**Palletizing robot arm with twin carton clamp, on its own pedestal**

**Who needs it and why**
- Packing halls stack cartons by hand at the end of a line. They need a robot arm that picks two cartons at once and builds pallets all round it.
- Volume: 800 a year.

**What it must do**
- Carry 180 kg, gripper included, at a reach of 3.15 m.
- Grip two cartons side by side, each up to 22 kg, 550 to 630 mm across the grip and up to 530 mm long.
- Serve places all round: half a turn each way. Turn the cartons at least 135° each way.
- Swing and reach at 115°/s or more; turn the cartons at 250°/s or more.
- Keep the cartons upright at all times, also when power fails.
- Set cartons on a pallet deck 150 mm above the floor, and clear a finished stack of 2.4 m.

**Where it stands**
- Floor area: at most 2.15 × 1.2 m, on concrete.
- Conveyor guards up to 1.25 m high stand against that area. Fixed parts may overhang only above them.
- Complete mass: at most 2.8 t.
- Hall temperature 10 to 40 °C, with dust and washing down. Motors, gearboxes and electronics on the arm: IP67.

**What it connects to**
- Tool face to ISO 9409-1: 160 mm bolt circle, M12 threads.
- Supply: 400 V, 3.2 kW mean, from a separate control cabinet.
- Plant air at 6 bar.

**Safety and service**
- With power off, the arm holds its load, and one person can lower it axis by axis.
- Positions are still known when power returns.
- A motor can be changed without rewiring.

---

## What 180 kg at 3.15 m asks

The payload weighs 1.77 kN and pulls with 5.6 kNm about the waist. With the arms I estimate 13 kNm. Braking may double that, so pedestal and anchors are sized for 30 kNm. The load must only move, turn about a vertical axis and stay level, so four driven axes are enough.

## Where the drives sit and what keeps cartons level

| Choice | Taken | Alternative, and why it loses |
|---|---|---|
| Upper arm drive | At the shoulder, through a 500 mm crank and a parallel rod | At the elbow: 80 kg of reducer and motor parts add 80 × 9.81 × 1.28 = 1.0 kNm to axis 2, which has 0.4 to spare |
| Levelling | Two rod parallelograms | A fifth motor must hold 180 × 9.81 × 0.26 = 459 Nm, and cartons tip if it fails |
| Weight of the lower arm | Spring balancer | A gas cylinder is smaller, but its pull falls as it leaks |
| Waist cables | Through a hollow reducer, motor beside it | Cables outside need a loop that sweeps half a turn each way |

The arms are 1280 and 1350 mm long. With shoulder and tool 300 and 260 mm out, and the controller keeping axis 3 within 70° of axis 2, they reach 3150 mm at 80° and 10°.

A levelling rod loses its grip where it lines up with its arm. The upper offset (340 forward, 290 up) therefore points 40° up, which leaves a lever of at least 149 mm. The lower offset leaves 199 mm. The payload then puts 459 / 0.149 = 3.1 kN into a 40 × 4 tube that buckles at 84 kN.

## Holding the lower arm

Two packs of nested springs work in series inside a 216 mm tube. Leaning to 85° draws the rod out by 250 mm, and the pull rises from about 3.5 to 13 kN. At full lean it acts 294 mm from the shoulder and takes 3.8 kNm off axis 2. The 20 mm wire then sees 8 × 7.9 kN × 180 / (π × 20³) × 1.16 = 525 MPa, so the springs are peened and preset. Their fatigue life from 140 to 525 MPa must still be worked out.

## Torque, axis by axis

| Axis | Needed | Motor × ratio × 0.8 | Continuous / peak |
|---|---|---|---|
| 1 waist | Acceleration only | 32 × 155 × 0.8 = 4.0 kNm | 3.1 / 7.8 kNm, reducer's limit |
| 2 lower arm | 4.0 kNm held (estimate) | 32 × 171 × 0.8 = 4.4 kNm | 4.4 / 10.9 kNm |
| 3 upper arm | 3.0 kNm held (estimate) | 32 × 171 × 0.8 = 4.4 kNm | 4.4 / 10.9 kNm |
| 4 tool | Acceleration only | 9.6 × 81 × 0.8 = 0.62 kNm | 0.6 / 1.5 kNm |

Three equal motors keep spares simple. Their 50 Nm brakes hold 50 × 171 = 8.6 kNm at the arms.

The arm reducers' bolts carry torque by friction. Nine M16 at 128 kN, on radii of 108 and 80 mm, hold 17 kNm at a friction of 0.15. At the tool disc, six M10 at 46 kN on a 39 mm radius hold 1.6 kNm. That is under a tenth above the 1.5 kNm peak, and their thread lock adds no grip, so the joint needs a friction shim before release.

A fixed waist stop would cost (38 + 15) / 322 rad, about 9°, at each end. The stop pin therefore tips over in its slot, and axis 1 keeps its half turn both ways.

## Crank, elbow and wrist

At full reach, crank and rod meet at 20°, so 3.0 kNm becomes 3.0 / (0.5 × sin 20°) = 17.5 kN in the rod; in hard braking I estimate 40 kN. The rod pulls beside the crank's web, so that web is 44 mm thick and its post is blended in with a 16 mm radius. The drive's 10.9 kNm peak would put in 64 kN, and the crank's stress at that is still to be calculated.

Elbow and wrist turn in opposed taper roller bearings, preloaded by shims under the shaft flanges. Each swing of axis 1 twists the lower arm's fork. A bulkhead ties its ears together, with a 130 × 100 mm throat for the cables.

## Gripping two cartons

Each 50 mm cylinder presses with 0.6 × π × 50² / 4 = 1178 N. Two rubber pads at a friction of 0.6 hold 1414 N. A 22 kg carton in the outer lane at full reach and 130°/s asks for 22 × 20.3 = 446 N, a third of that. With axis 4 at 300°/s too, it is 22 × 34.3 = 755 N, over half. Pads stand 700 mm apart open and 500 mm closed. Each moving jaw runs on two 30 mm hardened rods in four ball bushes.

## How the pieces are made at 800 a year

| Pieces | Material | Process, and what it asks of the shape |
|---|---|---|
| Base, frame, arms, crank, parallel rod | Ductile iron | Sand casting: draft, core openings, 3 mm stock on seats |
| Elbow link, wrist housing, gear covers | Aluminium A356 | Sand casting, bored |
| Rod eyes, balancer eye | Steel S355 | Drop forging, one pair of dies |
| Shafts, eye pins | 42CrMo4 | Turned, seats ground |
| Pinion, centre wheel | Tempered 42CrMo4 | Hobbed last, on finished bores |
| Motor housings | Aluminium 6063 | Sawn extrusion, bored |
| Base and board covers, socket and connector plates | Sheet steel | Laser-cut, flat |
| Spring and piston guides, thrust washers | Acetal | Turned |
| Gaskets, pads | NBR, closed-cell foam | Die-cut |
| Pedestal | Steel S235 | Sawn tube and cut plate, welded |
| Clamp, except guide rods and pads | Aluminium 6061 | Cut, sawn and turned; beam welded |

Reducers, stators and rotors, brakes, resolvers, bearings, cylinders, valves and connectors are bought.

## Pedestal height

At 1.4 m the fixed jaws' tips come down to 57 mm above the floor. At 1.5 m they would stop 7 mm above the pallet deck, and come that low at only one distance. At 1.0 m the base's overhanging connector box would hit the guards. The deck's four lands are milled in one plane after welding.

## Cables, boards and hoses

Half a turn over the 310 mm in the waist tube twists the cores by 580°/m. Jackets therefore end above it, and loose PTFE cores pass through. The harness then runs inside both arms.

One board in the left cheek reads the resolvers and keeps turn counts on a battery. Another has a release button for each brake. In a full power cut these would be dead, and nobody could bring down a raised load, or free the waist to push the arm off a trapped person. The cabinet therefore has a 24 V battery of 7 Ah for them, with a charger that reports when it is weak. Boards and one held button take 1.5 A, so even half its charge lasts 3.5 / 1.5 = 2.3 h. The boards alone take 0.6 A and would empty it in 7 / 0.6 = 12 h. At half charge it therefore switches off, until someone presses a marked button on the cabinet. The clamp's cable and air hose share one conduit from a mast on the wrist; it follows 150° each way.

## Assembly and service

1. Weld and mill the pedestal; build the motors on the bench.
2. Join frame, waist reducer and base, and set them on the deck.
3. Lower the arm with its crank between the cheeks; insert reducers, covers and motors.
4. Hang upper arm, wrist, linkage and balancer.
5. Draw in the harness, fill with oil, calibrate, fit the clamp.

Motor plugs leave through a window with their gland plate, so a motor is changed without touching a contact. Two long screws hold the balancer's piston while it is changed.

## Check against the brief

| Target | Verdict |
|---|---|
| 180 kg | To be tested; by estimate axis 2 has under a tenth to spare, so its load must first be summed from weighed parts |
| Reach 3.15 m | Met: 3150 mm |
| Cartons 550–630 mm wide, 530 mm long | Met: 500–700 mm opening, lanes 590 mm apart |
| 22 kg each | To be tested; 1.9 times by the sum above |
| Half a turn; cartons 135° | Met: 180° and 150° |
| 115 and 250°/s | To be tested; geared for 130 and 300°/s, motors at about 3700 and 4050 rpm |
| Level without power | Met, by linkage |
| Deck 150 mm, stack 2.4 m | Met by reach, with the tool axis 1.34 to 2.33 m from the waist; close in, the clamp's cylinders must point away from the pedestal |
| Floor 2.15 × 1.2 m | Met: 1.92 × 1.05 m |
| Overhang above 1.25 m | Met: base underside at 1.40 m |
| 2.8 t | Not sure: about 2.7 t as drawn, 0.86 t of it the pedestal; thick castings and heavier rails may use up the last 0.1 t, so add them up and weigh the first robot |
| 10–40 °C | To be tested; the balancer's guide ring has the least play when cold |
| IP67 | To be tested; base and balancer are open to drain |
| 3.2 kW mean | To be tested |
| Tool face, 400 V, 6 bar | Met: six M12 on a 160 mm circle, 400 V motors, grip reckoned at 6 bar |
| Hold, lower by hand, keep position | Met, by brakes, by release buttons on the cabinet's battery, and by the measuring board's own battery; how long the clamp's check valve keeps the cartons gripped is to be tested |
| Motor change | Met, by plugs; the brake comes off too, so prop the arm first |

The stress in the pedestal's welds is an estimate, so they need strain gauges before release. A crack could bring the robot down, for which EN 1993-1-9 asks a factor of 1.35 on the fatigue limit: at the ends of the 280 mm gussets, category 56, the bending stress range may be 0.737 × 56 / 1.35 = 31 MPa. With top rails of 100 × 100 × 10 and legs of 150 × 100 × 10 it would be 70. The top rails are therefore 120 × 120 × 10, with a section modulus of 149 instead of 98 cm³, and see 70 × 98 / 149 = 46 MPa. That still misses: they need 70 × 98 / 31 = 221 cm³. The legs, at 200 × 120 × 10, gain more, but need the same sum. Middle and cross rails are 120 mm too, so the load divides much as before.

Weak spots I accept:
- At full stretch the waist needs about 1 s to reach speed.
- The jaws open by about 1.1° under full grip.
- The lanes are fixed, so 530 mm cartons land 60 mm apart, and shorter ones further.

design.py (build123d, millimetres) builds the pieces and their assembly, and ends with product, the parts list, where each made piece names the folder of its shop programs. Its other words: bodies: what moves as one, the first standing still; joins: how the copies of a body hold; joints: a tree, each at 0 in the pose drawn; loops: pins that close a linkage; couples: gears, screws, belts and cables; followers: pushed along until they touch; springs: their two ends; order: each copy with the way it comes from, and how far; show: about six seconds of the product at work; stands: false if it is held, hung or bolted down; mounted: what a wall, door or bench holds; pushed: stays until it is moved on; yearly: how many are made in a year; spec: the ratings, loads, sizes and flows of such a product; drives: what moves each axis; tools: tool points with their payload; harnesses: wires and cables with their ends, holds and runs, cut to length. Part 1 of 5:

FILE: design.py
"""Four-axis palletizing robot, 180 kg at 3.15 m, on its pedestal, with a twin carton clamp."""

import contextlib
import functools
import math
from bisect import bisect
from itertools import accumulate, count
from types import SimpleNamespace as Size

from build123d import *


# The links are drawn from the side: x forward, y up, z to the robot's right. Base, pedestal and clamp have z up.

# ---- Skeleton
SHOULDER = (300, 814.5)
LOWER_ARM, UPPER_ARM, CRANK = 1280, 1350, 500
TOOL_OUT, TOOL_DOWN = 260, 247
REAR_OFFSET, FRONT_OFFSET = (-450, 160), (340, 290)  # short sides of the two levelling parallelograms
BALANCER_OFFSET, BALANCER_Z = (50, 290), -280
AXIS_1, AXIS_2, AXIS_3, AXIS_4 = -96, 17, 23, -12
RANGE_1, RANGE_2, RANGE_3, RANGE_4 = (-180, 180), (-42, 85), (-20, 120), (-300, 300)
FOLD = 70  # the controller keeps axis 3 within this angle of axis 2
HEADING, PEDESTAL_TURN = 180, -43
CLAMP_TURN = 150  # on the tool disc: the zero of axis 4 lies in the middle of the conduit's slack
# A gauge with two pins enters a reamed hole on each side of an axis when that stands at zero
SYNC = Size(d=6, deep=10, waist=150, shoulder=50, wrist=270)

# ---- Shop standards
STOCK, DRAFT = 3, 2  # machining stock and draft of castings
CENTRED, SLIP, WIDE_SLIP = 0.02, 0.04, 0.12  # play on the diameter: a pilot that centres gears, a slip fit, an easy fit
TIGHT, HOUSED, HOUSED_SOFT = 0.02, 0.07, 0.09  # grip on a ground shaft, in an iron or steel bore, and in aluminium or acetal
ROLLER_SEAT, CONE_PLAY = 0.025, 0.015  # N7 round a spherical roller bearing, which keeps 0.02 of its C3 clearance; g6 under a cone that is adjusted
DOWEL_GRIP = 0.015  # an m6 pin in a reamed hole
DIAMOND = Size(land=0.2, play=0.006, flank=30)  # a clocking pin's head bears on two lands; land and play are shares of its diameter
GASKET_SQUEEZE = 0.2  # share of its thickness
SPONGE = Size(thick=3, gap=2, wall=1.25)  # closed-cell gaskets of sheet covers; a steel spacer with this wall round each screw sets the gap
SHIM = 1  # under the flange of a shaft, picked in steps of 0.05 to preload its pair of taper roller bearings
PITCH = {3: 0.5, 4: 0.7, 5: 0.8, 6: 1, 8: 1.25, 10: 1.5, 12: 1.75, 16: 2, 20: 2.5, 24: 3}
CLEAR = {3: 3.4, 4: 4.5, 5: 5.5, 6: 6.6, 8: 9, 10: 11, 12: 13.5, 16: 17.5, 24: 25}
HEAD = {3: 5.5, 4: 7, 5: 8.5, 6: 10, 8: 13, 10: 16, 12: 18, 16: 24, 24: 36}
SOCKET = {3: 2.5, 4: 3, 5: 4, 6: 5, 8: 6, 10: 8, 12: 10, 16: 14, 24: 19}

# ---- Pedestal
PEDESTAL = Size(long=1800, wide=920, high=1400, tube=120, cap=5, leg=200, mid=750, bearer=490)
# Every swing of the robot reverses the load on the welds, most of all on the legs and top rails
HEAVY_TUBE, MEDIUM_TUBE, LIGHT_TUBE = Size(wall=10, corner=15), Size(wall=8, corner=12), Size(wall=5, corner=10)
DECK = Size(long=1060, wide=890, thick=30, corner=12, edge=1.5, seat=28, land=(120, 210), land_r=406)
LOCATOR = Size(d=56, shank=50, bore=36, sunk=14, proud=13)  # two sleeves that put a changed robot back in its place
FOOT = Size(long=320, wide=240, thick=20, anchor=22, pitch=(260, 180))
GUSSET = Size(long=280, short=140, thick=10, land=15)
AIR_UNIT_HOLES = [(75, 45), (155, 45)]

# ---- Base
BASE = Size(sole=6, rim=88, neck=190, seat=180, web=140, box_top=235, box_front=-388, rear=-686, half=397, slant=20, bolt_seat=52, draft=1.5)
BASE_OUTLINE = [(185, -273, 120), (0, 0, 448), (185, 273, 120), (-450, 363, 30), (-450, -363, 30)]
BASE_CROWN = [(0, 0), (700, 0), (700, 36), (222, 140), (207, 147), (201, 160), (199, 193), (0, 193)]
BASE_HOLLOW = [(0, -40), (415, -40), (412, 70), (195, 118), (178, 137), (52, 137), (50, 230), (0, 230)]
BASE_BOX_ROOM = [(-414, 24), (-414, 260), (-622, 260), (-622, 207), (-555, 24)]
BASE_BOLT_CIRCLE, BASE_BOLT_SPREAD = 800, 7.5
LIFTING_EYE, SIDE_EARTH = (-340, 186), (-565, 85)  # forward, up
SUMP = Size(d=142, deep=3, outlet=65, z=165, mouth=201)  # drains axis 1 through the neck
BASE_COVER = Size(long=258, wide=776, thick=3, x=-524)
PANEL = Size(at=(-603, 0, 108), long=660, wide=150, thick=4, window=(590, 100), screws=5, stud=(-275, 32))
SOCKETS = Size(power=-170, signal=60, user=160, air=250, earth=52)
EARTH_BAR = Size(long=96, wide=10, high=12, ways=8, pitch=8, holes=[(-41, 0), (41, 0)])
STOP_PIN = Size(y=322, pivot=55, top=324, thick=20, foot=56, waist=44, head=76, swing=16, slot=(106, 23, 4))
STOP_BOSS = Size(y=334, long=200, wide=100, top=138)
SYNC_FIN = Size(r=258, thick=26, root=110, top=235, hole=215, sides=[(-52, 100, 6), (52, 100, 6), (14, 229, 6), (-14, 229, 6)])
CROWN_HOLES = Size(r=300, angles=(-75, -15), seat=120)
CABLE_TUBE = Size(d=110, bore=98, flange=146, thick=8, top=426, circle=128)
CABLE_BUSH = Size(flange=108, thick=8, long=16, bore=86)

# ---- Frame
CHEEK = Size(r=266, inner=205, skin=305, face=310, bore=374, edge=26, wall=23, room=(222, 274), floor=440)
CORE_HOLES = {1: [(60, 100, 620), (60, 320, 500), (60, -20, 960)], -1: [(60, 100, 620), (34, 516, 757), (34, 494, 926), (34, 172, 998)]}  # right and left cheek
EYE_RELIEF = Size(d=114, over=65, wall=16)  # milled into the left cheek for the balancer's eye; the core leaves this wall under it
CHEEK_DRAIN = Size(d=8, x=404, mouth=385)  # under each cheek, into the floor of its hollow
GUARD_PAD = Size(at=(48, 658), long=70, wide=116, face=292, hole=(31, 632))
SYNC_PAD = Size(r=226, long=40, wide=56, face=183, hole=192)
CHEEK_FOOT = [(62, 410, 26), (404, 414, 30)]
SKIRT = [(0, 242), (265, 242), (265, 322), (280, 332), (280, 404), (275, 416), (262, 422), (0, 422)]
GEAR_LOBE = [(0, 330), (100, 330), (114, 335), (121, 348), (121, 428), (116, 439), (104, 444), (0, 444)]
GEAR_ROOM = [(0, 200), (219, 200), (219, 277), (187, 277), (187, 322), (250, 350), (250, 399), (58, 399), (58, 470), (0, 470)]
FRAME_FLOOR = [(150, 350, 15), (300, 360, 25), (402, 401, 18), (150, 404, 15)]
FLOOR_ROOM = [(200, 368, 12), (300, 368, 12), (365, 390, 6), (200, 386, 10)]
FRAME = Size(hem=245, floor=422, motor=(-135, 180), motor_seat=450, horn=345, stop_holes=24, stop_height=275, flats=266, flats_top=302, sync=256, earth=(50, -110), screens=(75, -62))
FORK_PAD = Size(at=(-17, 397), long=322, wide=52, holes=[(-146, 399), (117, 399)])
BOARD_BAY = Size(at=(232, 498), long=286, wide=118, floor=-225, rim=16, cover=3, screws=4)
BAY_PLATE = Size(at=(295, 498), long=134, wide=92, thick=3, window=(106, 64, 10), holes=(120, 78), cabinet=(33, 0), motors=[(-36, -16), (-36, 16), (-4, -16), (-4, 16)])
KEYPAD = Size(at=(54, -33), long=132, wide=54, thick=3, pitch=26)
GEAR_COVER = Size(d=470, high=35, ceiling=8.8, pilot=8, circle=436, screws=14, seat=12, scallop=40, plugs=[(-45, 150), (-45, -150), (145, -60)], plug_seat=25)
GEAR_COVER_SECTION = [(62, 12), (168, 4), (173, -11), (190, -11), (191, -3), (234, -3), (235, 13), (234, 18), (228, 23), (126, 31), (120, 38), (63, 38)]
STOP_BLOCK = Size(angle=-67, half=15, radii=(196, 254), corner=8, z=134)  # on each cheek; its two faces end the travel of axis 2 or 3
FEED_POST = Size(d=80, r=218)  # across the hollow of the right cheek: stop block and reducer seat are fed through it as they freeze
DAMPER = Size(r=222, z=154, long=64, wide=40, high=30, holes=[(-20, 0), (20, 0)], floor=6, spare=1.5)
LUG, LUG_DRAFT = [(-79, 8, 8), (32, 8, 8), (22, 40, 16), (-94, 62, 8)], 1.2

# ---- Lower arm: x runs to the elbow, y to the rear
LOWER_ROWS = [(-172, -172, 172, -122, 122, 6, 0), (60, -185, 148, -123, 123, 5.5, 0), (150, -193, 86, -125, 125, 5, 0), (280, -196, 42, -125, 125, 4.5, 0),
              (500, -186, 38, -125, 125, 4.5, 0), (750, -158, 55, -125, 125, 4.5, 0), (1000, -122, 77, -133, 133, 5, 0), (1180, -99, 90, -145, 145, 6, 0),
              (1372, -92, 92, -145, 145, 6, 0)]
LOWER = Size(wall=16, foot_gap=176, head_gap=196, ear=150, hub=330, hub_face=-178, web=-130, side=125, clips=[(310, -70), (960, -25)], clip_seat=120, clip_boss=40,
             seam=(170, 1060), seam_high=1.5, lug_root=-90, lug_tip=269, bolt_floor=-120)
# Each swing of axis 1 twists the fork's ears against each other, and the elbow bearings spread them: a bulkhead ties them together, and the harness passes its throat
THROAT = Size(y=-30, wide=130, deep=100, corner=45, fillet=10)
EAR_ROOTS = [(-150, 96), (230, 30)]  # place across the fork and radius: the root is full in front, and slim at the back, where the upper arm's tail comes near
ROD_NOTCH = Size(wide=104, end=170)  # in the back of the foot, for the parallel rod at full reach
# Just beyond each end of FOLD, an eye of the parallel rod meets a damper on the back of the lower arm
FOLD_PAD = Size(spare=1, long=76, wide=50, flare=20, corner=3, roots=(30, 48))

# ---- Crank and parallel rod
CRANK_WEB = [(0, 0, 176), (-235, 190, -120), (-385, -30, 42), (-385, -58, 42)]
CRANK_CHEEK = [(-CRANK, 0, 60), (-262, -52, 66)]
CRANK_BRIDGE = [(-391, -58, 34), (-255, -76, 56)]
CRANK_POST = [*CRANK_BRIDGE, (-262, -50, 60), (-380, -34, 36)]
CRANK_FILLET = 16  # the rod pulls beside the web and bends it: the web is solid, and the post is blended into it
CRANK_ROOM = [(-385, -52, 14), (-262, -68, 36)]
CRANK_DISC = Size(inner=131, outer=178, bore=166, step=120, neck=120)
RETAINER = Size(d=214, thick=5, circle=183)
FORK = Size(gap=45, face=85, bore=60, head=72, sunk=6)  # both forks of the parallel rod
ROD_ROWS = [(0, -52, 52, -33, 33, 3.5, 0), (80, -44, 44, -35, 35, 3.5, 0), (200, -37, 37, -38, 38, 3, 0), (640, -36, 36, -40, 40, 3, 0),
            (1080, -37, 37, -38, 38, 3, 0), (1200, -44, 44, -35, 35, 3.5, 0), (1280, -52, 52, -33, 33, 3.5, 0)]
ROD_EYE = Size(d=122, face=38)
THRUST_WASHER = Size(d=104, thick=5, long=16, bore=60.4)

# ---- Upper arm: x runs from the elbow to the wrist
UPPER_ROWS = [(-425, 18, 78, -66, 66, 3.5, 0), (-360, 15, 116, -74, 74, 3.5, 0), (-300, 14, 168, -78, 78, 3.5, 0), (-230, 12, 243, -81, 81, 3.5, 0),
              (-157, 12, 300, -82, 82, 3.5, 0), (-60, 20, 322, -82, 82, 3.5, 0), (85, 48, 303, -82, 82, 3.5, 0), (240, 78, 272, -81, 81, 3.5, 0),
              (350, 84, 251, -80, 80, 4, 0), (530, 65, 212, -78, 78, 4, 0), (785, 19, 162, -74, 74, 4, 0), (1035, -22, 117, -71, 71, 4, 0),
              (1250, -52, 77, -68, 68, 4.5, 0), (1411, -61, 61, -68, 68, 5, 0)]
UPPER_ROOM = [(-320, 70, 132, -52, 52, 3.5, 0), (-230, 76, 226, -66, 66, 3, 0), (-157, 82, 286, -69, 69, 3, 0), (-60, 88, 310, -70, 70, 3, 0),
              (85, 90, 291, -70, 70, 3.2, 0), (240, 92, 261, -70, 70, 3.5, 0), (350, 95, 240, -69, 69, 4, 0), (530, 76, 201, -67, 67, 4, 0),
              (785, 30, 151, -63, 63, 4, 0), (1035, -11, 106, -60, 60, 4, 0), (1280, -43, 60, -57, 57, 4.5, 0)]
UPPER_FLANK = [(-500, 0, 56), (-335, -150, -150), (-160, -85, -72), (0, 0, 86), (205, -48, -115), (266, 94, 12), (-64, -160, 300), (-295, 84, 60)]
UPPER_SLOT = [(-575, -100, 15), (110, -100, 15), (125, 110, 30), (-280, 84, 24), (-385, 62, -30), (-450, 115, 15), (-575, 85, 15)]
UPPER = Size(flank=89, face=92, tip=74, windows=[(548, 150, 252, -9), (107, 211, 260, -6)], window=74, outlet=1190,
             clips=[(300, 180, 79), (960, 66, 69)], clip_boss=36, pad=[(1126, 12), (1134, 56)], pad_face=74, tail_hole=(-270, 55))
GREASE_WAY = Size(angle=-50, seat=83.5, z=79)  # between each elbow bearing and its seal
GREASE_OUTLET = Size(angle=-130, mouth=85, z=56)  # between bearing and cap: the old grease leaves here and doesn't lift the cap

# ---- Levelling linkage
LINK = Size(inner=180, outer=325, parting=248, half=28, web=7, hub=150, front=188)
LINK_FILLET = 16  # the levelling rods pull beside the link and bend its two pin bosses
LINK_RIM = [(0, 0, 88), (*FRONT_OFFSET, 45), (200, 472, -178), (*REAR_OFFSET, 48), (-400, -330, -430)]
LINK_POCKET = [(-270, 160, 16), (-100, 85, 16), (0, 0, -104), (95, 98, 16), (215, 222, 16)]
EYE = Size(d=104, half=25, shank=48, reach=100, socket=28, gap=5, lip=70)
EYE_PIN = Size(d=40, spigot=22, collar=52)
EYE_WASHER = Size(neck=12, brim=84, brim_top=15, crown=58, top=22)
LEVEL_TUBE = Size(d=40, wall=4, vent=4, vent_at=62)
ELBOW_SHAFT = Size(d=75, flange=134, thick=16, circle=105, bearing=57, cap=100)

# ---- Wrist: drawn about its pivot
WRIST = Size(inner=78, skin=123, face=128, bore=160, sole=-170, cup=208, hem=-208, output=-222, sunk=99, clip=(195, -138))
WRIST_BARREL = [(0, -173), (112, -173), (116, -168), (116, -130), (108, -120), (0, -120)]
WRIST_EAR = [(0, 0, 58), (175, -118, 46), (285, -134, 30), (235, -88, 34)]
WRIST_TOWER = [(0, 0, 58), (160, -105, 52), (318, -132, 32), (*FRONT_OFFSET, 54), (92, 78, -42)]
WRIST_TAB = Size(long=64, inner=108, low=-208, hole=-192)  # the tool disc's zero is read against it
WRIST_RECESS = [(172, -82, 22), (290, -95, 22), (310, 178, 18)]
WRIST_SHAFT = Size(d=50, flange=88, thick=10, circle=70, bearing=44, cap=90)
TOOL_DISC = Size(d=200, thick=32, circle=160, centring=100, deep=8, dowel=10, dowel_angle=60)  # ISO 9409-1-160 face with M12 threads
DISC_SEAT = TOOL_DISC.deep + 10  # the M10 heads lie flush with the floor of the centring bore, which is left to the tool's spigot
MAST = Size(thick=6, bend=9, front=402, left=-88, low=130, high=215, back=263, top=470, wide=60, foot=335, holes=[(352, 150), (352, 195)], clip=(293, 445))
WRIST_BOX = Size(at=(379, 142), long=104, high=198, deep=64, lid=12)

# ---- Balancer: z runs from the upper eye to the lower one
BALANCER = Size(d=216, wall=6, top=50, lid=72, end=726, bottom=736, rod=80, rod_wall=6, rod_long=793, piston=12, rod_short=102, lug=68, spigot=4, hub=20, jacks=60, vent=78.5)
# A stud, drawn to 60 kN, clamps the pull rod between the shoulders of piston and plug; the eye is screwed onto its end as tightly
TIE_STUD = Size(d=20, long=835, clear=22, flats=30, nut=18, socket=46, in_eye=30)
ROD_SPIGOT = Size(d=67.6, long=28, floor=16, plug=44, collar=6, neck=58, cup=50, tommy=8)
GUIDE_RING = Size(d=85, long=25, throat=82, play=0.2)  # slit, so that it is changed with the rod in place; it runs free from 5 to 45 C
WIPER, WIPER_HOLDER = (80, 90, 7), Size(d=120, thick=13, circle=106)
SPRING_GUIDE = Size(flange=200, thick=10, hub=118, long=80)
PISTON_GUIDE = Size(flange=202.5, thick=4, long=32, skirt=10, bore=190)
# The springs pull 3.5 to 13 kN. They are hot-coiled, ground, peened and preset, and see 140 to 525 MPa from upright to full lean, 22 short of solid
OUTER_SPRING = Size(outer=200, wire=20, coils=6, free=355)
INNER_SPRING = Size(outer=154, wire=16, coils=8, free=352)

# ---- Servomotors: z runs from the flange face to the cover
MAIN_MOTOR = Size(name="Main", wide=170, flat=42, step=3, corner=20, long=255, cover=8, flange=18, pilot=130, circle=200, screw=10, tie=(77, 36), tie_screw=5,
                  bore=150, shrink=0.18, gap=116, stack=(34, 134), winding=7, slots=18, poles=16, windows=Size(d=22, ring=(76, 6)), core=45,
                  front=10, rear=138, web=(144, 154), web_bore=122, shield=(146, 160), square=125,
                  brake=120, brake_top=204, brake_circle=106, hub=25, resolver=52, stub=12, end=28, end_long=40, key=(8, 7, 25), end_screw=8, sleeve=46,
                  plugs=232, plug_y=18, leads=68, tails=Size(phases=115, sensor=135, coil=50, earth=170, plugs=(115, 125)), outlet=Size(window=(60, 20), plate=(84, 30), holes=(74, 21), screw=4),
                  bearings=((35, 72, 17), (30, 62, 16)), wave=Size(d=61.6, bore=52.3, thick=0.7, high=2.8), seal=(35, 52, 7),
                  torque=32, holds=50, amps=19, wire="7x2.5 screened ETFE", per_phase=2, lead=2.5, cable=10.6)
WRIST_MOTOR = Size(name="Wrist", wide=115, flat=28, step=2, corner=12, long=200, cover=6, flange=14, pilot=95, circle=136, screw=8, tie=(52, 23.5), tie_screw=4,
                   bore=100, shrink=0.12, gap=66, stack=(32, 92), winding=7, slots=12, poles=8, windows=None, core=32,
                   front=9, rear=98, web=(102, 110), web_bore=76, shield=(105, 115), square=80,
                   brake=76, brake_top=150, brake_circle=66, hub=18, resolver=37, stub=10, end=19, end_long=32, key=(6, 6, 18), end_screw=6, sleeve=34,
                   plugs=178, plug_y=14, leads=44, tails=Size(phases=102, sensor=105, coil=42, earth=125, plugs=(80, 86)), outlet=Size(window=(44, 16), plate=(56, 32), holes=(48, 24), screw=3),
                   bearings=((25, 52, 15), (20, 42, 12)), wave=Size(d=41.6, bore=35, thick=0.5, high=2), seal=(25, 40, 7),
                   torque=9.6, holds=12, amps=6.2, wire="4x1.5 screened", per_phase=1, lead=1.5, cable=8.5)
PILOT_LONG, SPIGOT_LONG, RESOLVER_LONG, MOTOR_GASKET, GLAND_PLATE = 5, 6, 16, 0.8, 8
REGISTER = 2  # depth of the pilots that centre the brake on the shield and the resolver on the brake
O_RING_SEAT = Size(wider=5.2, deep=1.5)  # counterbore for a 2 mm cord

# ---- Cycloidal reducers: z runs from the output face to the motor
ARM_GEAR = Size(name="Arm", ratio=171, rated=4400, carrier=290, pilot=328, play=CENTRED, d=370, circle=348, screws=16, screw=12, flange=(80, 112), k=1, motor=180, pins=40, pin_r=150, pin=10,
                throw=2.5, crank_r=88, cam=56, bore=50, hollow=False, column=[(108, -9), (108, 9), (80, 0)], column_d=34, o_ring=262, dowel=Size(d=16, long=40, sunk=20, at=(110, 90)))
WAIST_GEAR = Size(name="Waist", ratio=35.6, rated=3100, carrier=340, pilot=380, play=WIDE_SLIP, d=440, circle=412, screws=16, screw=12, flange=(65, 100), k=1, motor=180, pins=60, pin_r=176, pin=9,
                  throw=2, crank_r=118, cam=56, bore=124, hollow=True, column=[(122, -16), (122, 16)], column_d=44, o_ring=160, dowel=None)
WRIST_GEAR = Size(name="Wrist", ratio=81, rated=600, carrier=124, pilot=146, play=CENTRED, d=196, circle=178, screws=8, screw=8, flange=(24, 40), k=0.5, motor=104, pins=40, pin_r=66, pin=4.5,
                  throw=1.1, crank_r=40, cam=24, bore=24, hollow=False, column=[(42, -12), (42, 12)], column_d=16, o_ring=None, dowel=Size(d=10, long=24, sunk=10, at=(51, 20)))
GEAR_STACK = Size(nose=20, flange=42, discs=(55, 78), disc=22, hold=91, case=118, top=120, planets=(122, 138))  # times k
WRIST_DRAIN = Size(d=10, pitch=1, long=WRIST_GEAR.k * GEAR_STACK.flange)  # the wrist is always level: its oil leaves by the middle of the carrier, through the tool disc
CARRIER_JOINT = Size(seat=116, spot=26, thread=27, inner_ring=130)  # the bolts bear on the carrier's tempered steel; an O-ring on each side of them keeps their oil in
SPUR = Size(module=3, pinion=28, wheel=122, wide=24, bore=130, hub=176, circle=154, window=70, backlash=0.1)  # axis 1
EFFICIENCY = 0.8

# ---- Bearings and seals (bore, outside, width)
ELBOW_BEARING = Size(bore=60, d=110, wide=23.75, cone=22, cup=19, roller=11.8, n=19)  # 30212
WRIST_BEARING = Size(bore=40, d=80, wide=19.75, cone=18, cup=16, roller=9.4, n=17)  # 30208
CRANK_BEARING, ROD_BEARING, EYE_BEARING = (200, 250, 24), (50, 90, 28), (40, 80, 28)
ELBOW_SEAL, WRIST_SEAL, TUBE_SEAL = (75, 110, 10), (50, 80, 8), (110, 130, 12)

# ---- Grease nipple, DIN 71412 A
GREASE_NIPPLE_D = 6  # thread, major diameter
GREASE_NIPPLE_DEEP = 5.5  # length of the thread
GREASE_NIPPLE_AF = 7  # hexagon, across flats
GREASE_NIPPLE_BODY = 3  # height of the hexagon
GREASE_NIPPLE_ANGLE = 0  # the head's lean from the thread's axis
GREASE_NIPPLE_Z = 3  # height at which the head's axis leaves the thread's
GREASE_NIPPLE_OUT = 0  # along the head's axis to its foot
GREASE_NIPPLE_HEAD = 6.5  # diameter of the head's bead, which the coupler grips

# ---- Carton clamp: z = 0 on the tool disc, the jaws close along x
CLAMP = Size(plate=(220, 440, 12), beam=1000, channel=(80, 35, 5), half=115, lane=295, rods=185, rod=30, rod_z=-130, open=355, rod_end=480, stroke=200)
JAW = Size(wide=480, thick=16, top=-92, moving=-612, fixed=-672, hole=50, columns=216, rows=(-250, -345, -440, -535), pad=(-275, -612), pad_thick=5)
CYLINDER = Size(bore=50, wide=65, long=306, cap=33, bolts=46.5, collar=40, rod=20, out=37, thread=32, z=-144, coupling=50, stud=40)  # ISO 15552, G1/4
HANGER = Size(wide=75, thick=12)
CLAMP_ARM = Size(wide=90, thick=16, screws=(-13, 13), ties=(270, 400, 660), tie_holes=(-35, -21, -7, 7))
ROD_HOLDER = Size(wide=50, thick=20, x=97, below=28)
SLEEVE = Size(d=50, flange=76, thick=8, front=44, back=100, circle=64, screws=4)
BALL_BUSH = (30, 40, 50)  # KH 3050, one in each end of a sleeve: each bears 1.7 kN of the low grip's moment
JAW_BOSS = Size(d=60, long=40, floor=6)
BOOM = Size(y=-475, tip=-400, wide=40, wall=3, clip=25)
VALVE = Size(at=(0, -330), plate=(210, 130, 8), holes=[(-50, 0), (50, 0)], ports=(-30, -12, 12, 30))

# ---- Boards
MEASURING_BOARD = Size(at=(-76, 0), long=122, wide=104, holes=(110, 92), plugs=[(42, -28), (14, -14), (14, 14), (42, 0), (42, 28)], buttons=(20, -44),
                       cell=(-28, 37))
BRAKE_BOARD = Size(long=128, wide=42, holes=(118, 32), plug=(0, 13))
BOARD_THICK, STANDOFF = 1.6, 14
CORES_D, TRUNK_D, ARM_BUNDLE_D, CONDUIT_D = 20, 30, 20, 30  # bores of the cable clips
SIGNAL_CABLE_D, HOSE_D = 7.3, 8


# ---------------------------------------------------------------- Places

ORIGIN = [(0, 0)]
FLIP = Rot(180, 0, 0)
UPRIGHT = Rot(-90, 0, 0)  # in a link drawn from the side: z up, y to the left
ALONG_X = Rot(0, 90, 0)
UP = (Align.CENTER, Align.CENTER, Align.MIN)


def polar(r, angle, centre=(0, 0)):
    return centre[0] + r * math.cos(math.radians(angle)), centre[1] + r * math.sin(math.radians(angle))


def shifted(point, by):
    return point[0] + by[0], point[1] + by[1]


def ring(circle, count, start=0.0, centre=(0, 0)):
    return [polar(circle / 2, start + 360 * k / count, centre) for k in range(count)]


def two_rows(long, wide, count):
    return [(long * (k / (count - 1) - 0.5), j * wide / 2) for k in range(count) for j in (-1, 1)]


def corners(long, wide, centre=(0, 0)):
    return [shifted(centre, (i * long / 2, j * wide / 2)) for i in (-1, 1) for j in (-1, 1)]


def on(z, points=ORIGIN, frame=Location()):
    """Places on a face that looks toward +z."""
    return [frame * Pos(*p, z) for p in points]


def under(z, points=ORIGIN, frame=Location()):
    """Places on a face that looks toward -z."""
    return [frame * Pos(*p, z) * FLIP for p in points]


def radial(r, angle, z):
    """A place on a round face about z, which looks outward."""
    return Rot(0, 0, angle) * Pos(r, 0, z) * ALONG_X


def raised(places, by):
    return [place * Pos(0, 0, by) for place in places]


# ---------------------------------------------------------------- Cast shapes


def section(x, y0, y1, z0, z1, n, mid, slope, side):
    """The outline across X at x: y0 to y1 wide at height mid, z0 to z1 high. n: 2 an ellipse, 3 full, 6 nearly square; (above, below) if they differ. Both halves lean in from mid by slope, the draft."""
    y, half, edges = (y0 + y1) / 2, (y1 - y0) / 2, []
    for high, power in zip((z1 - mid, z0 - mid), n if isinstance(n, tuple) else (n, n)):
        if abs(high) < 1e-6:
            edges.append(Edge.make_line((x, y1, mid), (x, y0, mid)))
            continue
        lean = min(slope * abs(high), 0.6 * half)
        turns = [k * math.pi / 400 for k in range(401)]
        rise = [abs(math.sin(t)) ** (2 / power) if 0 < k < 400 else 0 for k, t in enumerate(turns)]
        fine = [Vector(x, y + (half - lean * r) * math.copysign(abs(math.cos(t)) ** (2 / power), math.cos(t)), mid + high * r) for t, r in zip(turns, rise)]
        run = [0, *accumulate((b - a).length for a, b in zip(fine, fine[1:]))]
        spots = [(bisect(run, s := run[-1] * k / 12) - 1, s) for k in range(1, 12)]
        points = [fine[0], *(fine[i] + (fine[i + 1] - fine[i]) * ((s - run[i]) / (run[i + 1] - run[i])) for i, s in spots), fine[-1]]
        ways = [Vector(0, -lean, way * high).normalized() * (run[-1] / 12) for way in (1, -1)]
        edges.append(Edge.make_spline(points, ways, parameters=list(range(13)), scale=False))
    return Wire([edges[side < 0], Edge.make_line((x, y0, mid), (x, y1, mid))] if side else edges)


def rounded(s, depth, how):
    """Rows that close the end s over depth: a "dome", a barrel about "y" or "z" (which narrows at its tip, for draft), or "flat" with an edge of that radius."""
    x, y0, y1, z0, z1, n, mid = s
    y, out = (y0 + y1) / 2, []
    for f in (0.12, 0.2, 0.3, 0.4, 0.5, 0.6, 0.7, 0.8, 0.87, 0.93, 0.97, 0.99, 1):
        fy, fz = {"dome": (f, f), "y": (1, f), "z": (f, 1 - (1 - f) ** 4 * 1.3), "flat": (1, 1)}[how]
        edge = abs(depth) * (1 - f) * (how == "flat")
        out.append((x + depth * (1 - math.sqrt(1 - f * f)), y + (y0 - y) * fy + edge, y + (y1 - y) * fy - edge, mid + (z0 - mid) * fz + edge, mid + (z1 - mid) * fz - edge, n, mid))
    return out


def even(rows):
    """Rows at even steps, on curves that pass through the given ones and never overshoot them: a loft through uneven sections bulges."""
    flat = [(*r[:5], *(r[5] if isinstance(r[5], tuple) else (r[5], r[5])), r[6]) for r in rows]
    steps = [math.hypot(b[0] - a[0], max(abs(v - u) for u, v in zip(a[1:5], b[1:5]))) for a, b in zip(flat, flat[1:])]
    rates = [[(v - u) / h for u, v in zip(a, b)] for a, b, h in zip(flat, flat[1:], steps)]
    slopes = [rates[0], *([2 * p * q / (p + q) if p * q > 0 else 0 for p, q in zip(a, b)] for a, b in zip(rates, rates[1:])), rates[-1]]
    out, count = [], min(max(round(sum(steps) / 15), 20), 40)
    for i in range(count):
        s, k = i * sum(steps) / (count - 1), 0
        while k < len(steps) - 1 and s > steps[k]:
            s, k = s - steps[k], k + 1
        t, h = s / steps[k], steps[k]
        r = [(1 + 2 * t) * (1 - t) ** 2 * a + t * (1 - t) ** 2 * h * p + t * t * (3 - 2 * t) * b + t * t * (t - 1) * h * q for a, b, p, q in zip(flat[k], flat[k + 1], slopes[k], slopes[k + 1])]
        out.append((*r[:5], (r[5], r[6]), r[7]))
    return out


def laid(rows, wall, start, end, past):
    rows = [(*r[:5], r[5] if len(r) > 5 else 2.5, r[6] if len(r) > 6 else (r[3] + r[4]) / 2) for r in rows]
    if wall:
        slope = lambda k, i: (rows[min(k + 1, len(rows) - 1)][i] - rows[max(k - 1, 0)][i]) / (rows[min(k + 1, len(rows) - 1)][0] - rows[max(k - 1, 0)][0])
        rows = [(r[0], *(r[i] + wall * math.hypot(1, slope(k, i)) * (1 if i % 2 else -1) for i in range(1, 5)), *r[5:]) for k, r in enumerate(rows)]
    for way, how in ((1, start), (-1, end)):
        first, rest = (rows[0], rows[1:]) if way > 0 else (rows[-1], rows[-2::-1])
        first = (first[0] + way * (wall if how else -past * bool(wall)), *first[1:])
        rows = ((rounded(first, way * max(how[0] - wall, 1), how[1]) if how else [first]) + rest)[::way]
    return even(rows)


def body(rows, wall=0.0, start=None, end=None, side=0, past=1.0, draft=1.5, at=Plane.XY):
    """A smooth solid along X through rows (x, y0, y1, z0, z1, n, mid); n and mid may be left off; mid = z0 (a flat bottom) is for solid bodies with square or dome ends only.
    start, end: (depth, "dome", "y", "z" or "flat") closes that end inside the first or last x, round or with an edge radius, and the next row lies further in than depth; None cuts it square and leaves it open.
    With wall: the room inside, which runs past an open end. side: 1 or -1 gives only what lies above or below mid; a room then reaches 1 past it, so that a half shell is the one less the other. at: where X, Y and Z lie."""
    rows = [(*r[:6], r[6] - side * bool(wall)) for r in laid(rows, wall, start, end, past)]
    near = [(rows[max(k - 1, 0)], rows[min(k + 1, len(rows) - 1)]) for k in range(len(rows))]
    steep = [min(math.hypot(1, max(abs(b[1] - a[1]), abs(b[2] - a[2])) / (b[0] - a[0])), 4) for a, b in near]
    return Solid.make_loft([at * section(*r, math.tan(math.radians(draft)) * s, side) for r, s in zip(rows, steep)])


def outline(discs):
    """A face whose edge runs anticlockwise round discs (x, y, r) like a belt; a negative r is a hollow."""
    if len(discs) == 1:
        return Pos(*discs[0][:2]) * Face(Wire.make_circle(discs[0][2]))
    pairs = list(zip(discs, [*discs[1:], discs[0]]))
    ways = [math.degrees(math.atan2(b[1] - a[1], b[0] - a[0]) - math.acos((a[2] - b[2]) / math.dist(a[:2], b[:2]))) for a, b in pairs]
    edges = []
    for k, (a, b) in enumerate(pairs):
        turn = (ways[k] - ways[k - 1]) % 360 - 360 * (a[2] < 0)
        edges.append(Edge.make_three_point_arc(*(polar(a[2], ways[k - 1] + turn * t, a) for t in (0, 0.5, 1))))
        edges.append(Edge.make_line(polar(a[2], ways[k], a), polar(b[2], ways[k], b)))
    return Face(Wire(edges))


def oblong(long, wide, r, centre=(0, 0)):
    return [(*shifted(centre, (i * (long / 2 - r), j * (wide / 2 - r))), r) for i, j in ((-1, -1), (1, -1), (1, 1), (-1, 1))]


def slab(discs, z0, z1, edge=0.0, draft=DRAFT):
    """A cast wall or boss: the outline at z0, drafted toward z1, where its edge is rounded."""
    with BuildPart() as wall:
        extrude(outline(discs), abs(z1 - z0), taper=draft)
        if edge:
            fillet(wall.faces().sort_by(Axis.Z)[-1].edges(), edge)
    return Pos(0, 0, z0) * (wall.part if z1 > z0 else wall.part.mirror(Plane.XY))


def spun(profile):
    """A solid of revolution about z, from (radius, z) corners."""
    return Solid.revolve(Face(Wire.make_polygon([(r, 0, z) for r, z in profile])), 360, Axis.Z)


def boss(centre, d, z0, z1, draft=DRAFT):
    """A drafted round boss or core, d across at its free end z1."""
    return Pos(*centre) * spun([(0, z0), (d / 2 + abs(z1 - z0) * math.tan(math.radians(draft)), z0), (d / 2, z1), (0, z1)])


def drum(d, z0, z1, bore=0.0, centre=(0, 0)):
    return Pos(*centre) * spun([(bore / 2, z0), (d / 2, z0), (d / 2, z1), (bore / 2, z1)])


def prism(discs, z0, z1):
    return Solid.extrude(Pos(0, 0, z0) * outline(discs), (0, 0, z1 - z0))


def block(x0, x1, y0, y1, z0, z1):
    return Solid.make_box(x1 - x0, y1 - y0, z1 - z0, Plane((x0, y0, z0)))


def blend(shapes, r):
    """Adds shapes to a casting, with a fillet where they meet it."""
    add(shapes)
    fillet(edges(Select.NEW), r)


def cut(*tools):
    for tool in tools:
        add(tool, mode=Mode.SUBTRACT)


# ---------------------------------------------------------------- Machined features
# Each is cut into the piece that is being built, along -z of its places, and listed in FEATURES for the shop.

FEATURES = []


def machine(kind, places, tool, **sizes):
    FEATURES.extend(Size(kind=kind, place=place, tool=tool, **sizes) for place in places)
    cut([place * tool for place in places])


def seat(places, d, depth=0.0, lead=0.8, over=8.0, spigot=0.0):
    """A milled round seat with a lead-in; without depth, a round face, which may leave a spigot standing."""
    r, lead = d / 2, lead if depth else 0
    wall = [(r, -depth), (r, -lead), (r + lead, 0), (r, 0), (r, over)] if lead else [(r, -depth), (r, over)]
    machine("seat", places, spun([(spigot / 2, -depth), *wall, (spigot / 2, over)]), d=d, depth=depth, lead=lead, over=over, spigot=spigot)


def land(places, long, wide, r=11.0, depth=0.0, over=8.0):
    """A milled flat or pocket with round corners."""
    machine("land", places, prism(oblong(long, wide, r), -depth, over), long=long, wide=wide, r=r, depth=depth, over=over)


def spot_face(places, d, over):
    """A flat seat for a screw's head, sunk from as high as over."""
    machine("spot", places, drum(d, 0, over), d=d, depth=0, over=over)


def drilled(places, d, depth, sink=0.0, reamed=False, beyond=1):
    """Under a reamer, the drill goes deeper by beyond."""
    mouth = [(d / 2, (d - sink) / 2), (sink / 2, 0)] if sink else []
    top = max(d, sink) / 2
    drill, deep = (d - 0.3, depth + beyond) if reamed else (d, depth)
    floor = [(0, -deep - 0.3 * drill), *((drill / 2, z) for z in sorted({-deep, -depth}) if reamed)]
    machine("hole", places, spun([*floor, (d / 2, -depth), *mouth, (top, 2), (0, 2)]), d=d, depth=deep, sink=sink, reamed=reamed, tap=0)


def tapped(places, size, depth, pitch=None):
    pitch = pitch or PITCH[size]
    d, deep = round(size - pitch + 0.01, 1), depth + 3 * pitch
    tool = spun([(0, -deep - 0.3 * d), (d / 2, -deep), (d / 2, -depth), (size / 2, -depth), (size / 2, 2), (0, 2)])
    machine("hole", places, tool, d=d, depth=deep, sink=0, reamed=False, tap=size, pitch=pitch, thread=depth)


def stepped(steps, edge, sign):
    """Corners of a run of (diameter, from, to) steps, with the standing ones chamfered; sign is -1 in a bore."""
    points = []
    for k, (d, z0, z1) in enumerate(steps):
        for z, way, other in ((z0, 1, k - 1), (z1, -1, k + 1)):
            drop = sign * (d - steps[other][0]) / 2 if 0 <= other < len(steps) else math.inf
            c = min(edge, drop / 2)
            points += [(d / 2 - sign * c, z), (d / 2, z + way * c)][::way] if c > 0 else [(d / 2, z)]
    return points


def turned(outside, inside=(), edge=0.8, sink=0.0):
    """A turned body from (diameter, from, to) steps along z, outside and in the bore."""
    skin = stepped(outside, edge, 1)
    bore = stepped(inside, edge, -1) if inside else [(0, skin[0][1]), (0, skin[-1][1])]
    if sink:
        d, _, top = inside[-1]
        bore[-2:] = [(d / 2, top - (sink - d) / 2), (sink / 2, top)]
    FEATURES.append(Size(kind="turned", skin=skin, bore=bore))
    with BuildSketch(Plane.XZ) as half:
        Polygon(*skin, *bore[::-1], align=None)
    revolve(half.sketch, Axis.Z)


def groove(d, outer, z0, z1):
    FEATURES.append(Size(kind="groove", d=d, outer=outer, z0=z0, z1=z1))
    cut(drum(outer + 0.2, z0, z1, d))


def keyseat(d, z, key):
    """A seat for a DIN 6885 key on the +x side of a shaft."""
    wide, high, long = key
    slot(radial(d / 2, 0, z), long, wide, high / 2 + 0.5)


def slot(place, long, wide, depth):
    machine("slot", [place], prism([((wide - long) / 2, 0, wide / 2), ((long - wide) / 2, 0, wide / 2)], -depth, 1), long=long, wide=wide, depth=depth, over=0)


def sync_hole(place):
    drilled([place], SYNC.d, SYNC.deep, reamed=True, beyond=0)


def dowel_hole(gear, z, side=Location()):
    """A reducer's carrier is centred by its pilot and clocked by one diamond pin; its bolts carry the torque."""
    drilled(on(z, [polar(*gear.dowel.at)], side), gear.dowel.d, gear.dowel.sunk + 1, reamed=True, beyond=0)


def gear_outline(teeth):
    """Involute spur teeth of 20 degrees, the first one on +x."""
    r = SPUR.module * teeth / 2
    base, tip, root = r * math.cos(math.radians(20)), r + SPUR.module, r - 1.25 * SPUR.module
    involute = lambda at: math.tan(math.acos(base / at)) - math.acos(base / at)
    half = lambda at: math.degrees((math.pi * SPUR.module / 2 - SPUR.backlash) / (2 * r) + involute(r) - involute(max(at, base)))
    start = max(base, root + 0.5)
    flank, edges = [start + (tip - start) * t for t in (0, 0.15, 0.4, 0.7, 1)], []
    for k in range(teeth):
        a, b = 360 * k / teeth, 360 * (k + 1) / teeth
        rise, fall = [Vector(polar(f, a - half(f))) for f in flank], [Vector(polar(f, a + half(f))) for f in flank[::-1]]
        gap = [fall[-1], polar(root, a + half(root)), polar(root, b - half(root)), polar(start, b - half(start))]
        edges += [Edge.make_spline(rise), Edge.make_line(rise[-1], fall[0]), Edge.make_spline(fall), *(Edge.make_line(p, q) for p, q in zip(gap, gap[1:]))]
    return Face(Wire(edges))


# ---------------------------------------------------------------- Sizes that follow from the others

ELBOW = polar(LOWER_ARM, 90 - AXIS_2, SHOULDER)
WRIST_PIVOT = polar(UPPER_ARM, -AXIS_3, ELBOW)
CRANK_PIN = polar(-CRANK, -AXIS_3, SHOULDER)
HORN, BALANCER_FOOT = shifted(SHOULDER, REAR_OFFSET), shifted(SHOULDER, BALANCER_OFFSET)
BALANCER_SPAN, BALANCER_LUG = math.dist(ELBOW, BALANCER_FOOT), BALANCER_Z + EYE.half + EYE.gap
ROD_TOP = BALANCER_SPAN - BALANCER.rod_short - BALANCER.rod_long
SPRING_TOP = ROD_TOP + PISTON_GUIDE.thick
SPRING_FITTED = (BALANCER.end - BALANCER.spigot - SPRING_TOP - SPRING_GUIDE.thick) / 2
OUTPUT_Z = CHEEK.face + GEAR_COVER.high - ARM_GEAR.motor
WAIST_SEAT = BASE.seat + WAIST_GEAR.flange[1]
RAIL_TOP = PEDESTAL.high - DECK.seat
LEG_LONG = RAIL_TOP - PEDESTAL.tube - FOOT.thick
BEAM_TOP = -CLAMP.plate[2]
BEAM_SOLE = BEAM_TOP - CLAMP.channel[0]
CYLINDER_FRONT = CLAMP.open + JAW.thick + CYLINDER.coupling + CYLINDER.out
CYLINDER_REAR = CYLINDER_FRONT + CYLINDER.long

BASE_BOLTS = [p for side in (-1, 1) for p in ring(BASE_BOLT_CIRCLE, 4, 45 + side * BASE_BOLT_SPREAD)]
BASE_POCKETS = [*ring(BASE_BOLT_CIRCLE, 4, 45), (-350, -332), (-350, 332)]
LOCATORS = ring(BASE_BOLT_CIRCLE, 2, 45)
BASE_COVER_SCREWS = [(BASE_COVER.x + i * (BASE_COVER.long / 2 - 9), y) for i in (-1, 1) for y in (-360, -120, 120, 360)]
PANEL_FACE = Plane(PANEL.at, (0, -1, 0), (-math.cos(math.radians(BASE.slant)), 0, -math.sin(math.radians(BASE.slant)))).location
PANEL_SCREWS = two_rows(PANEL.long - 36, PANEL.wide - 24, PANEL.screws)
POWER_SOCKET_SCREWS = corners(130, 32)
BAY_COVER = (BOARD_BAY.long + 2 * BOARD_BAY.rim, BOARD_BAY.wide + 2 * BOARD_BAY.rim)
BAY_SCREWS = two_rows(BAY_COVER[0] - 20, BAY_COVER[1] - 14, BOARD_BAY.screws) + ring(BAY_COVER[0] - 14, 2)
BOARD_POSTS = corners(*MEASURING_BOARD.holes, MEASURING_BOARD.at) + corners(*BRAKE_BOARD.holes, KEYPAD.at)
BUTTONS = [((k - 1.5) * KEYPAD.pitch, 0) for k in range(4)]
COVER_SCREWS = ring(GEAR_COVER.circle, GEAR_COVER.screws)
WAIST_BOLTS, HUB_BOLTS = ring(304, 12, 15), ring(96, 9)
CARRIER_BOLTS = [p for r, turn in ARM_GEAR.column for p in ring(2 * r, 3, 60 + turn)]
CRANK_RACE = LOWER.side - CRANK_BEARING[2]
DISC_BOLTS = [p for side in (-1, 1) for p in ring(78, 3, 60 + side * 18)]
TOOL_BOLTS, TOOL_DOWELS = ring(TOOL_DISC.circle, 6, 30), ring(TOOL_DISC.circle, 2, TOOL_DISC.dowel_angle)
STOP_AXLE = Pos(0, BASE.half - 15, STOP_PIN.pivot) * UPRIGHT
SIDE_EARTH_AT = Pos(SIDE_EARTH[0], BASE.half, BASE.sole) * Rot(BASE.draft, 0, 0) * Pos(0, 0, SIDE_EARTH[1] - BASE.sole) * UPRIGHT
SUMP_MOUTH = Pos(SUMP.mouth, 0, SUMP.z) * ALONG_X
JACK_HOLES = [Pos(BALANCER.top, side * BALANCER.jacks, side * BALANCER.jacks) * ALONG_X * FLIP for side in (-1, 1)]
BASE_CLIP, BASE_EARTH, BASE_BAR = on(BASE_BOX_ROOM[0][1], [(-465, 0), (-530, 330), (-462, 215)])  # under the base cover
FRAME_CLIPS = Size(trunk=(150, 0, 80, TRUNK_D), right=(-8, -240, 10, 18), left=(-8, 240, 10, 24))  # forward, left, pillar, bore
OIL_PLUG = Size(d=20, pitch=1.5, fill=(-120, -110), level=Plane((-276, 368, 0), (0, 0, 1), (-1, 0, 0)).location)


def pilot_size(d):
    return d - CENTRED


def case_bolts(gear):
    return ring(gear.circle, gear.screws, 180 / gear.screws)


def motor_bolts(motor, centre=(0, 0)):
    return ring(motor.circle, 4, 45, centre)


def tie_screws(motor):
    return corners(2 * motor.tie[1], 2 * motor.tie[0])


LOWER_HUB = Size(turns=[90 - limit for limit in RANGE_2], root=LOWER.lug_root, tip=LOWER.hub_face + 1)
CRANK_HUB = Size(turns=[-limit for limit in RANGE_3], root=CRANK_DISC.inner, tip=CRANK_DISC.outer - 1)


def lug_faces(hub):
    """A hub has a lug for each end of its travel; just beyond that, the lug's damper meets the block on the cheek."""
    return [(side, Rot(0, 0, STOP_BLOCK.angle + side * (STOP_BLOCK.half + DAMPER.spare) - turn) * Pos(DAMPER.r, side * DAMPER.high)) for side, turn in zip((-1, 1), hub.turns)]


def lugs(hub):
    return [face * slab([(x, side * y, r) for x, y, r in LUG[::side]], hub.root, hub.tip, 4, LUG_DRAFT) for side, face in lug_faces(hub)]


def damper_seats(hub):
    out = math.copysign(1, hub.tip)
    return [face * Pos(0, 0, hub.root) * Rot(-side * out * LUG_DRAFT, 0, 0) * Pos(0, 0, out * DAMPER.z - hub.root) * Rot(90 * side, 0, 0) for side, face in lug_faces(hub)]


FOLD_EYE = polar(CRANK, 90 - FOLD - FOLD_PAD.spare)
FOLD_SEATS = [Pos(x, FOLD_EYE[1] - ROD_EYE.d / 2 - DAMPER.high) * UPRIGHT for x in (FOLD_EYE[0], LOWER_ARM - FOLD_EYE[0])]


def fold_pad(seat_at, root):
    p, (x, y, _) = FOLD_PAD, seat_at.position
    top, half = y + STOCK - p.corner, p.long / 2 - p.corner
    foot = half + (top - root) * math.tan(math.radians(p.flare))
    side = [(x - foot, root, p.corner), (x + foot, root, p.corner), (x + half, top, p.corner), (x - half, top, p.corner)]
    return slab(side, 0, p.wide / 2) + slab(side, 0, -p.wide / 2)


def stop_block():
    b = STOP_BLOCK
    return [(*polar(b.corner, b.angle + side * (b.half - 90), polar(r, b.angle + side * b.half, SHOULDER)), b.corner) for side in (-1, 1) for r in b.radii[::-side]]


# ---------------------------------------------------------------- Castings
# Each *_casting gives the outer body, with its machining stock, and the rooms that cores leave in it.


def start_from(casting):
    outer, rooms = casting()
    add(outer)
    cut(*rooms)

@functools.cache
def base_casting():
    box_long = BASE.box_front - BASE.rear
    with BuildPart() as outer:
        add(slab(BASE_OUTLINE, BASE.sole, BASE.neck + 10))
        add(Rot(0, 0, 180) * spun(BASE_CROWN), mode=Mode.INTERSECT)
        walls = [face for face in outer.faces() if abs(face.normal_at().Z) < 0.1 and face.bounding_box().min.Z < BASE.sole + 1]
        fillet([edge for face in walls for edge in face.edges() if edge.bounding_box().min.Z > 30], 12)
        blend(slab(oblong(box_long, 2 * BASE.half, 14, (BASE.rear + box_long / 2, 0)), BASE.sole, BASE.box_top + STOCK, draft=BASE.draft), 8)
        for side in (-1, 1):  # lifting eyes
            wall = slab(oblong(150, 36, 9, (-360, side * (BASE.half - 24))), 60, 270, draft=BASE.draft)
            add(wall & Rot(90, 0, 0) * prism([(-410, 60, 10), (-315, 60, 10), (*LIFTING_EYE, 34), (-408, 180, 8)], -420, 420))
        for k in range(4):  # feet
            add(Rot(0, 0, 45 + 90 * k) * slab(oblong(76, 190, 30, (BASE_BOLT_CIRCLE / 2 - 4, 0)), BASE.sole, -STOCK, draft=5))
        blend(slab(oblong(120, 96, 10, (368, 0)), 80, 123, draft=8), 8)  # calibration pad
        blend(slab(oblong(STOP_BOSS.long, STOP_BOSS.wide, 14, (0, STOP_BOSS.y)), 70, STOP_BOSS.top, 4, 5), 3)
        fin = slab(oblong(SYNC_FIN.thick, 140, 6, (SYNC_FIN.r, 0)), SYNC_FIN.root, SYNC_FIN.top + 5)
        add(Rot(0, 0, SYNC.waist) * (fin & Plane.YZ * prism(SYNC_FIN.sides, 0, BASE.half)))
        cut([boss(p, 36, 115, BASE.bolt_seat + STOCK) for p in BASE_BOLTS])
    with BuildPart() as hollow:
        add(spun(BASE_HOLLOW))
        add(block(BASE.box_front, 450, -362, 362, -50, 240), mode=Mode.INTERSECT)
        cut([Rot(0, 0, 45 + 90 * k) * prism(oblong(200, 204, 45, (BASE_BOLT_CIRCLE / 2 + 52, 0)), -50, 130) for k in range(4)])
        add([drum(52, -40, 64, centre=p) for p in BASE_POCKETS])
        cut(prism(oblong(190, 140, 20, (0, STOP_PIN.y + 28)), -50, 130))
        add(Pos(-450, 0, 22) * ALONG_X * prism(oblong(116, 250, 20), 0, 200))  # cable tunnel
        with BuildSketch(Plane.XZ):
            Polygon(*BASE_BOX_ROOM, align=None)
        extrude(amount=BASE.half - 30, both=True)
        add(PANEL_FACE * prism(oblong(*PANEL.window, 15), -30, 10))
        add(PANEL_FACE * prism(oblong(2 * BASE.half - 60, 230, 12, (0, -28)), 0, 60))
        add(PANEL_FACE * block(-420, 420, -150, 160, 42, 140))
    return outer.part, [hollow.part, prism(oblong(*STOP_PIN.slot, (0, STOP_PIN.y)), -40, 150), STOP_AXLE * drum(28, 0, 30)]


def make_base():
    with BuildPart() as base:
        start_from(base_casting)
        feet = [Rot(0, 0, 45 + 90 * k) * Pos(BASE_BOLT_CIRCLE / 2 - 4, 0) for k in range(4)]
        land([foot * FLIP for foot in feet], 90, 204, over=5)
        seat(under(0, LOCATORS), LOCATOR.d, LOCATOR.proud + 1, over=1)
        seat(under(BASE.web), CABLE_TUBE.flange + 10, over=5)
        seat(under(BASE.web), CABLE_TUBE.d + WIDE_SLIP, BASE.seat - SUMP.deep - BASE.web + 1, lead=2.7)
        spot_face(under(BASE.web, WAIST_BOLTS), 28, 6)
        seat(on(BASE.neck), 410)
        seat(on(BASE.neck), WAIST_GEAR.carrier, BASE.neck - BASE.seat)
        seat(on(BASE.seat), SUMP.d, SUMP.deep, lead=0)
        land(on(BASE.box_top, [(-540, 0)]), 300, 2 * BASE.half + 20, over=5)
        land(raised(feet, BASE.rim + 4), 76, 184, 37, over=25)
        land(on(120, [(368, 0)]), 124, 100)
        spot_face(on(BASE.bolt_seat, BASE_BOLTS), 46, 45)
        crown_holes = on(CROWN_HOLES.seat, [polar(CROWN_HOLES.r, angle) for angle in CROWN_HOLES.angles])
        spot_face(crown_holes, 24, 8)
        tapped(crown_holes, 8, 12)
        sync_hole(radial(SYNC_FIN.r + SYNC_FIN.thick / 2 - 3, SYNC.waist, SYNC_FIN.hole))
        drilled(on(BASE.bolt_seat, BASE_BOLTS), CLEAR[24], BASE.bolt_seat + 1)
        drilled(on(BASE.seat, WAIST_BOLTS), CLEAR[16], BASE.seat - BASE.web + 1)
        tapped(under(BASE.web, ring(CABLE_TUBE.circle, 4, 45)), 6, 14)
        tapped(on(BASE.box_top, BASE_COVER_SCREWS), 6, 16)
        tapped([BASE_EARTH], 6, 12)
        tapped([SIDE_EARTH_AT], 8, 15)
        drilled(on(BASE.seat - SUMP.deep, [(SUMP.outlet, 0)]), 10, BASE.seat - SUMP.deep - SUMP.z)
        tapped([SUMP_MOUTH], 14, 14, 1.5)
        drilled([SUMP_MOUTH], 10, SUMP.mouth - SUMP.outlet)
        tapped(on(0, PANEL_SCREWS, PANEL_FACE), 6, 18)
        tapped([BASE_CLIP], 8, 21)
        tapped(on(0, EARTH_BAR.holes, BASE_BAR * Rot(0, 0, 90)), 5, 11)
        tapped(on(120, [(368, -25), (368, 25)]), 8, 12)
        drilled([STOP_AXLE], CLEAR[16], 55)
        tapped([Pos(0, STOP_PIN.y - STOP_PIN.slot[1] / 2, STOP_PIN.pivot) * UPRIGHT], 16, 36)
        drilled([Pos(LIFTING_EYE[0], side * (BASE.half - 8), LIFTING_EYE[1]) * Rot(-90 * side, 0, 0) for side in (-1, 1)], 25, 34)
    return base.part


def cheek_outline(side):
    """Side 1 is the right cheek, whose horn carries the lower levelling rod."""
    horn = [(*HORN, 64), (-112, 722, -150)] if side > 0 else []
    return [*CHEEK_FOOT, (*SHOULDER, CHEEK.r), *horn]


def cheek_room(side):
    """The cheek is a box section round its reducer; the core leaves by holes in the inner wall."""
    inset = [(x, y, r - CHEEK.wall) for x, y, r in cheek_outline(side)]
    with BuildPart() as room:
        add(prism(inset, *(side * z for z in CHEEK.room)))
        cut(drum(CHEEK.bore + 2 * CHEEK.wall - 10, -400, 400, centre=SHOULDER), block(-300, 600, 0, CHEEK.floor, -400, 400), prism(oblong(BOARD_BAY.long + 44, BOARD_BAY.wide + 44, 20, BOARD_BAY.at), -400, 0))
        add([drum(d, side * 190, side * 240, centre=p) for d, *p in CORE_HOLES[side]])
        if side > 0:
            cut(drum(FEED_POST.d, 0, CHEEK.face, centre=polar(FEED_POST.r, STOP_BLOCK.angle, SHOULDER)))
        else:
            cut(drum(EYE_RELIEF.d + 2 * EYE_RELIEF.wall, -CHEEK.face, 0, centre=BALANCER_FOOT))
    return room.part


@functools.cache
def frame_casting():
    lobe = UPRIGHT * Pos(*FRAME.motor)
    rooms = []
    with BuildPart() as outer:
        add(UPRIGHT * spun(SKIRT))
        blend(lobe * spun(GEAR_LOBE), 3)
        blend(lobe * prism(oblong(MAIN_MOTOR.wide + 2, MAIN_MOTOR.wide + 2, 21), 425, FRAME.motor_seat + STOCK), 3)
        add(prism(FRAME_FLOOR, -CHEEK.inner - 10, CHEEK.inner + 10))
        add([UPRIGHT * boss(p[:2], d, 410, FRAME.floor + 6, 10) for p, d in ((FRAME_CLIPS.trunk, 30), (FRAME_CLIPS.right, 30), (FRAME_CLIPS.left, 30), (FRAME.earth, 24), (FRAME.screens, 24), (OIL_PLUG.fill, 44))])
        for side in (-1, 1):
            inner, proud = side * CHEEK.inner, side * (CHEEK.face + STOCK)
            add(slab(cheek_outline(side), inner, side * CHEEK.skin, CHEEK.edge, 3))
            blend(boss(SHOULDER, GEAR_COVER.d + 4, side * 280, proud, 6), 8)
            add(slab(oblong(FORK_PAD.long, FORK_PAD.wide + 4, 18, FORK_PAD.at), side * 170, proud, draft=1))
            blend(slab(oblong(GUARD_PAD.long, GUARD_PAD.wide, 10, GUARD_PAD.at), side * 215, side * GUARD_PAD.face, 5), 3)
            blend(prism(stop_block(), side * STOP_BLOCK.z, side * 215), 8)
            rooms.append(Pos(*SHOULDER) * spun([(0, side * 190), (161, side * 190), (161, side * 248), (184, side * 248), (184, side * 345), (0, side * 345)]))
            rooms.append(Pos(*SHOULDER, side * 250) * Rot(0, 0, 15) * ALONG_X * prism(oblong(52, 72, 14), CHEEK.r - 26, CHEEK.r + 20))  # sling pocket
        blend(slab([(240, 1030, 34), (452, 985, 34), (*BALANCER_FOOT, 50)], -196, BALANCER_LUG + 2, 4), 3)
        add(boss(BALANCER_FOOT, 84, -220, BALANCER_LUG - STOCK))
        add([Pos(*SHOULDER) * Rot(0, 0, SYNC.shoulder) * slab(oblong(SYNC_PAD.long, SYNC_PAD.wide, 6, (SYNC_PAD.r, 0)), side * 210, side * SYNC_PAD.face, 2) for side in (-1, 1)])
        blend(slab(oblong(30, 64, 10, (0, 330)), 250, STOP_PIN.y + 12), 8)  # lug that meets the stop pin
        with BuildSketch(Plane(UPRIGHT).offset(SKIRT[0][1])):  # a flat for each place of a stop block
            RegularPolygon(FRAME.flats, FRAME.stop_holes, major_radius=False, rotation=180 / FRAME.stop_holes)
        extrude(amount=FRAME.flats_top - SKIRT[0][1])
        blend(boss(HORN, 76, 280, FRAME.horn + STOCK, 6), 8)
        add(slab(oblong(BAY_COVER[0] + 2, BAY_COVER[1] + 2, 13, BOARD_BAY.at), -270, -CHEEK.face - STOCK, draft=1))
    rooms.append((UPRIGHT * spun(GEAR_ROOM)).fuse(lobe * drum(MAIN_MOTOR.pilot - 2 * STOCK, 342, 490), prism(FLOOR_ROOM, -190, 190)))
    rooms += [cheek_room(-1), cheek_room(1), OIL_PLUG.level * drum(30, 0, 20)]
    rooms.append(prism(oblong(BOARD_BAY.long, BOARD_BAY.wide, 10, BOARD_BAY.at), -345, BOARD_BAY.floor - STOCK) + prism(oblong(*BAY_PLATE.window, BAY_PLATE.at), -240, -190))
    return outer.part, rooms
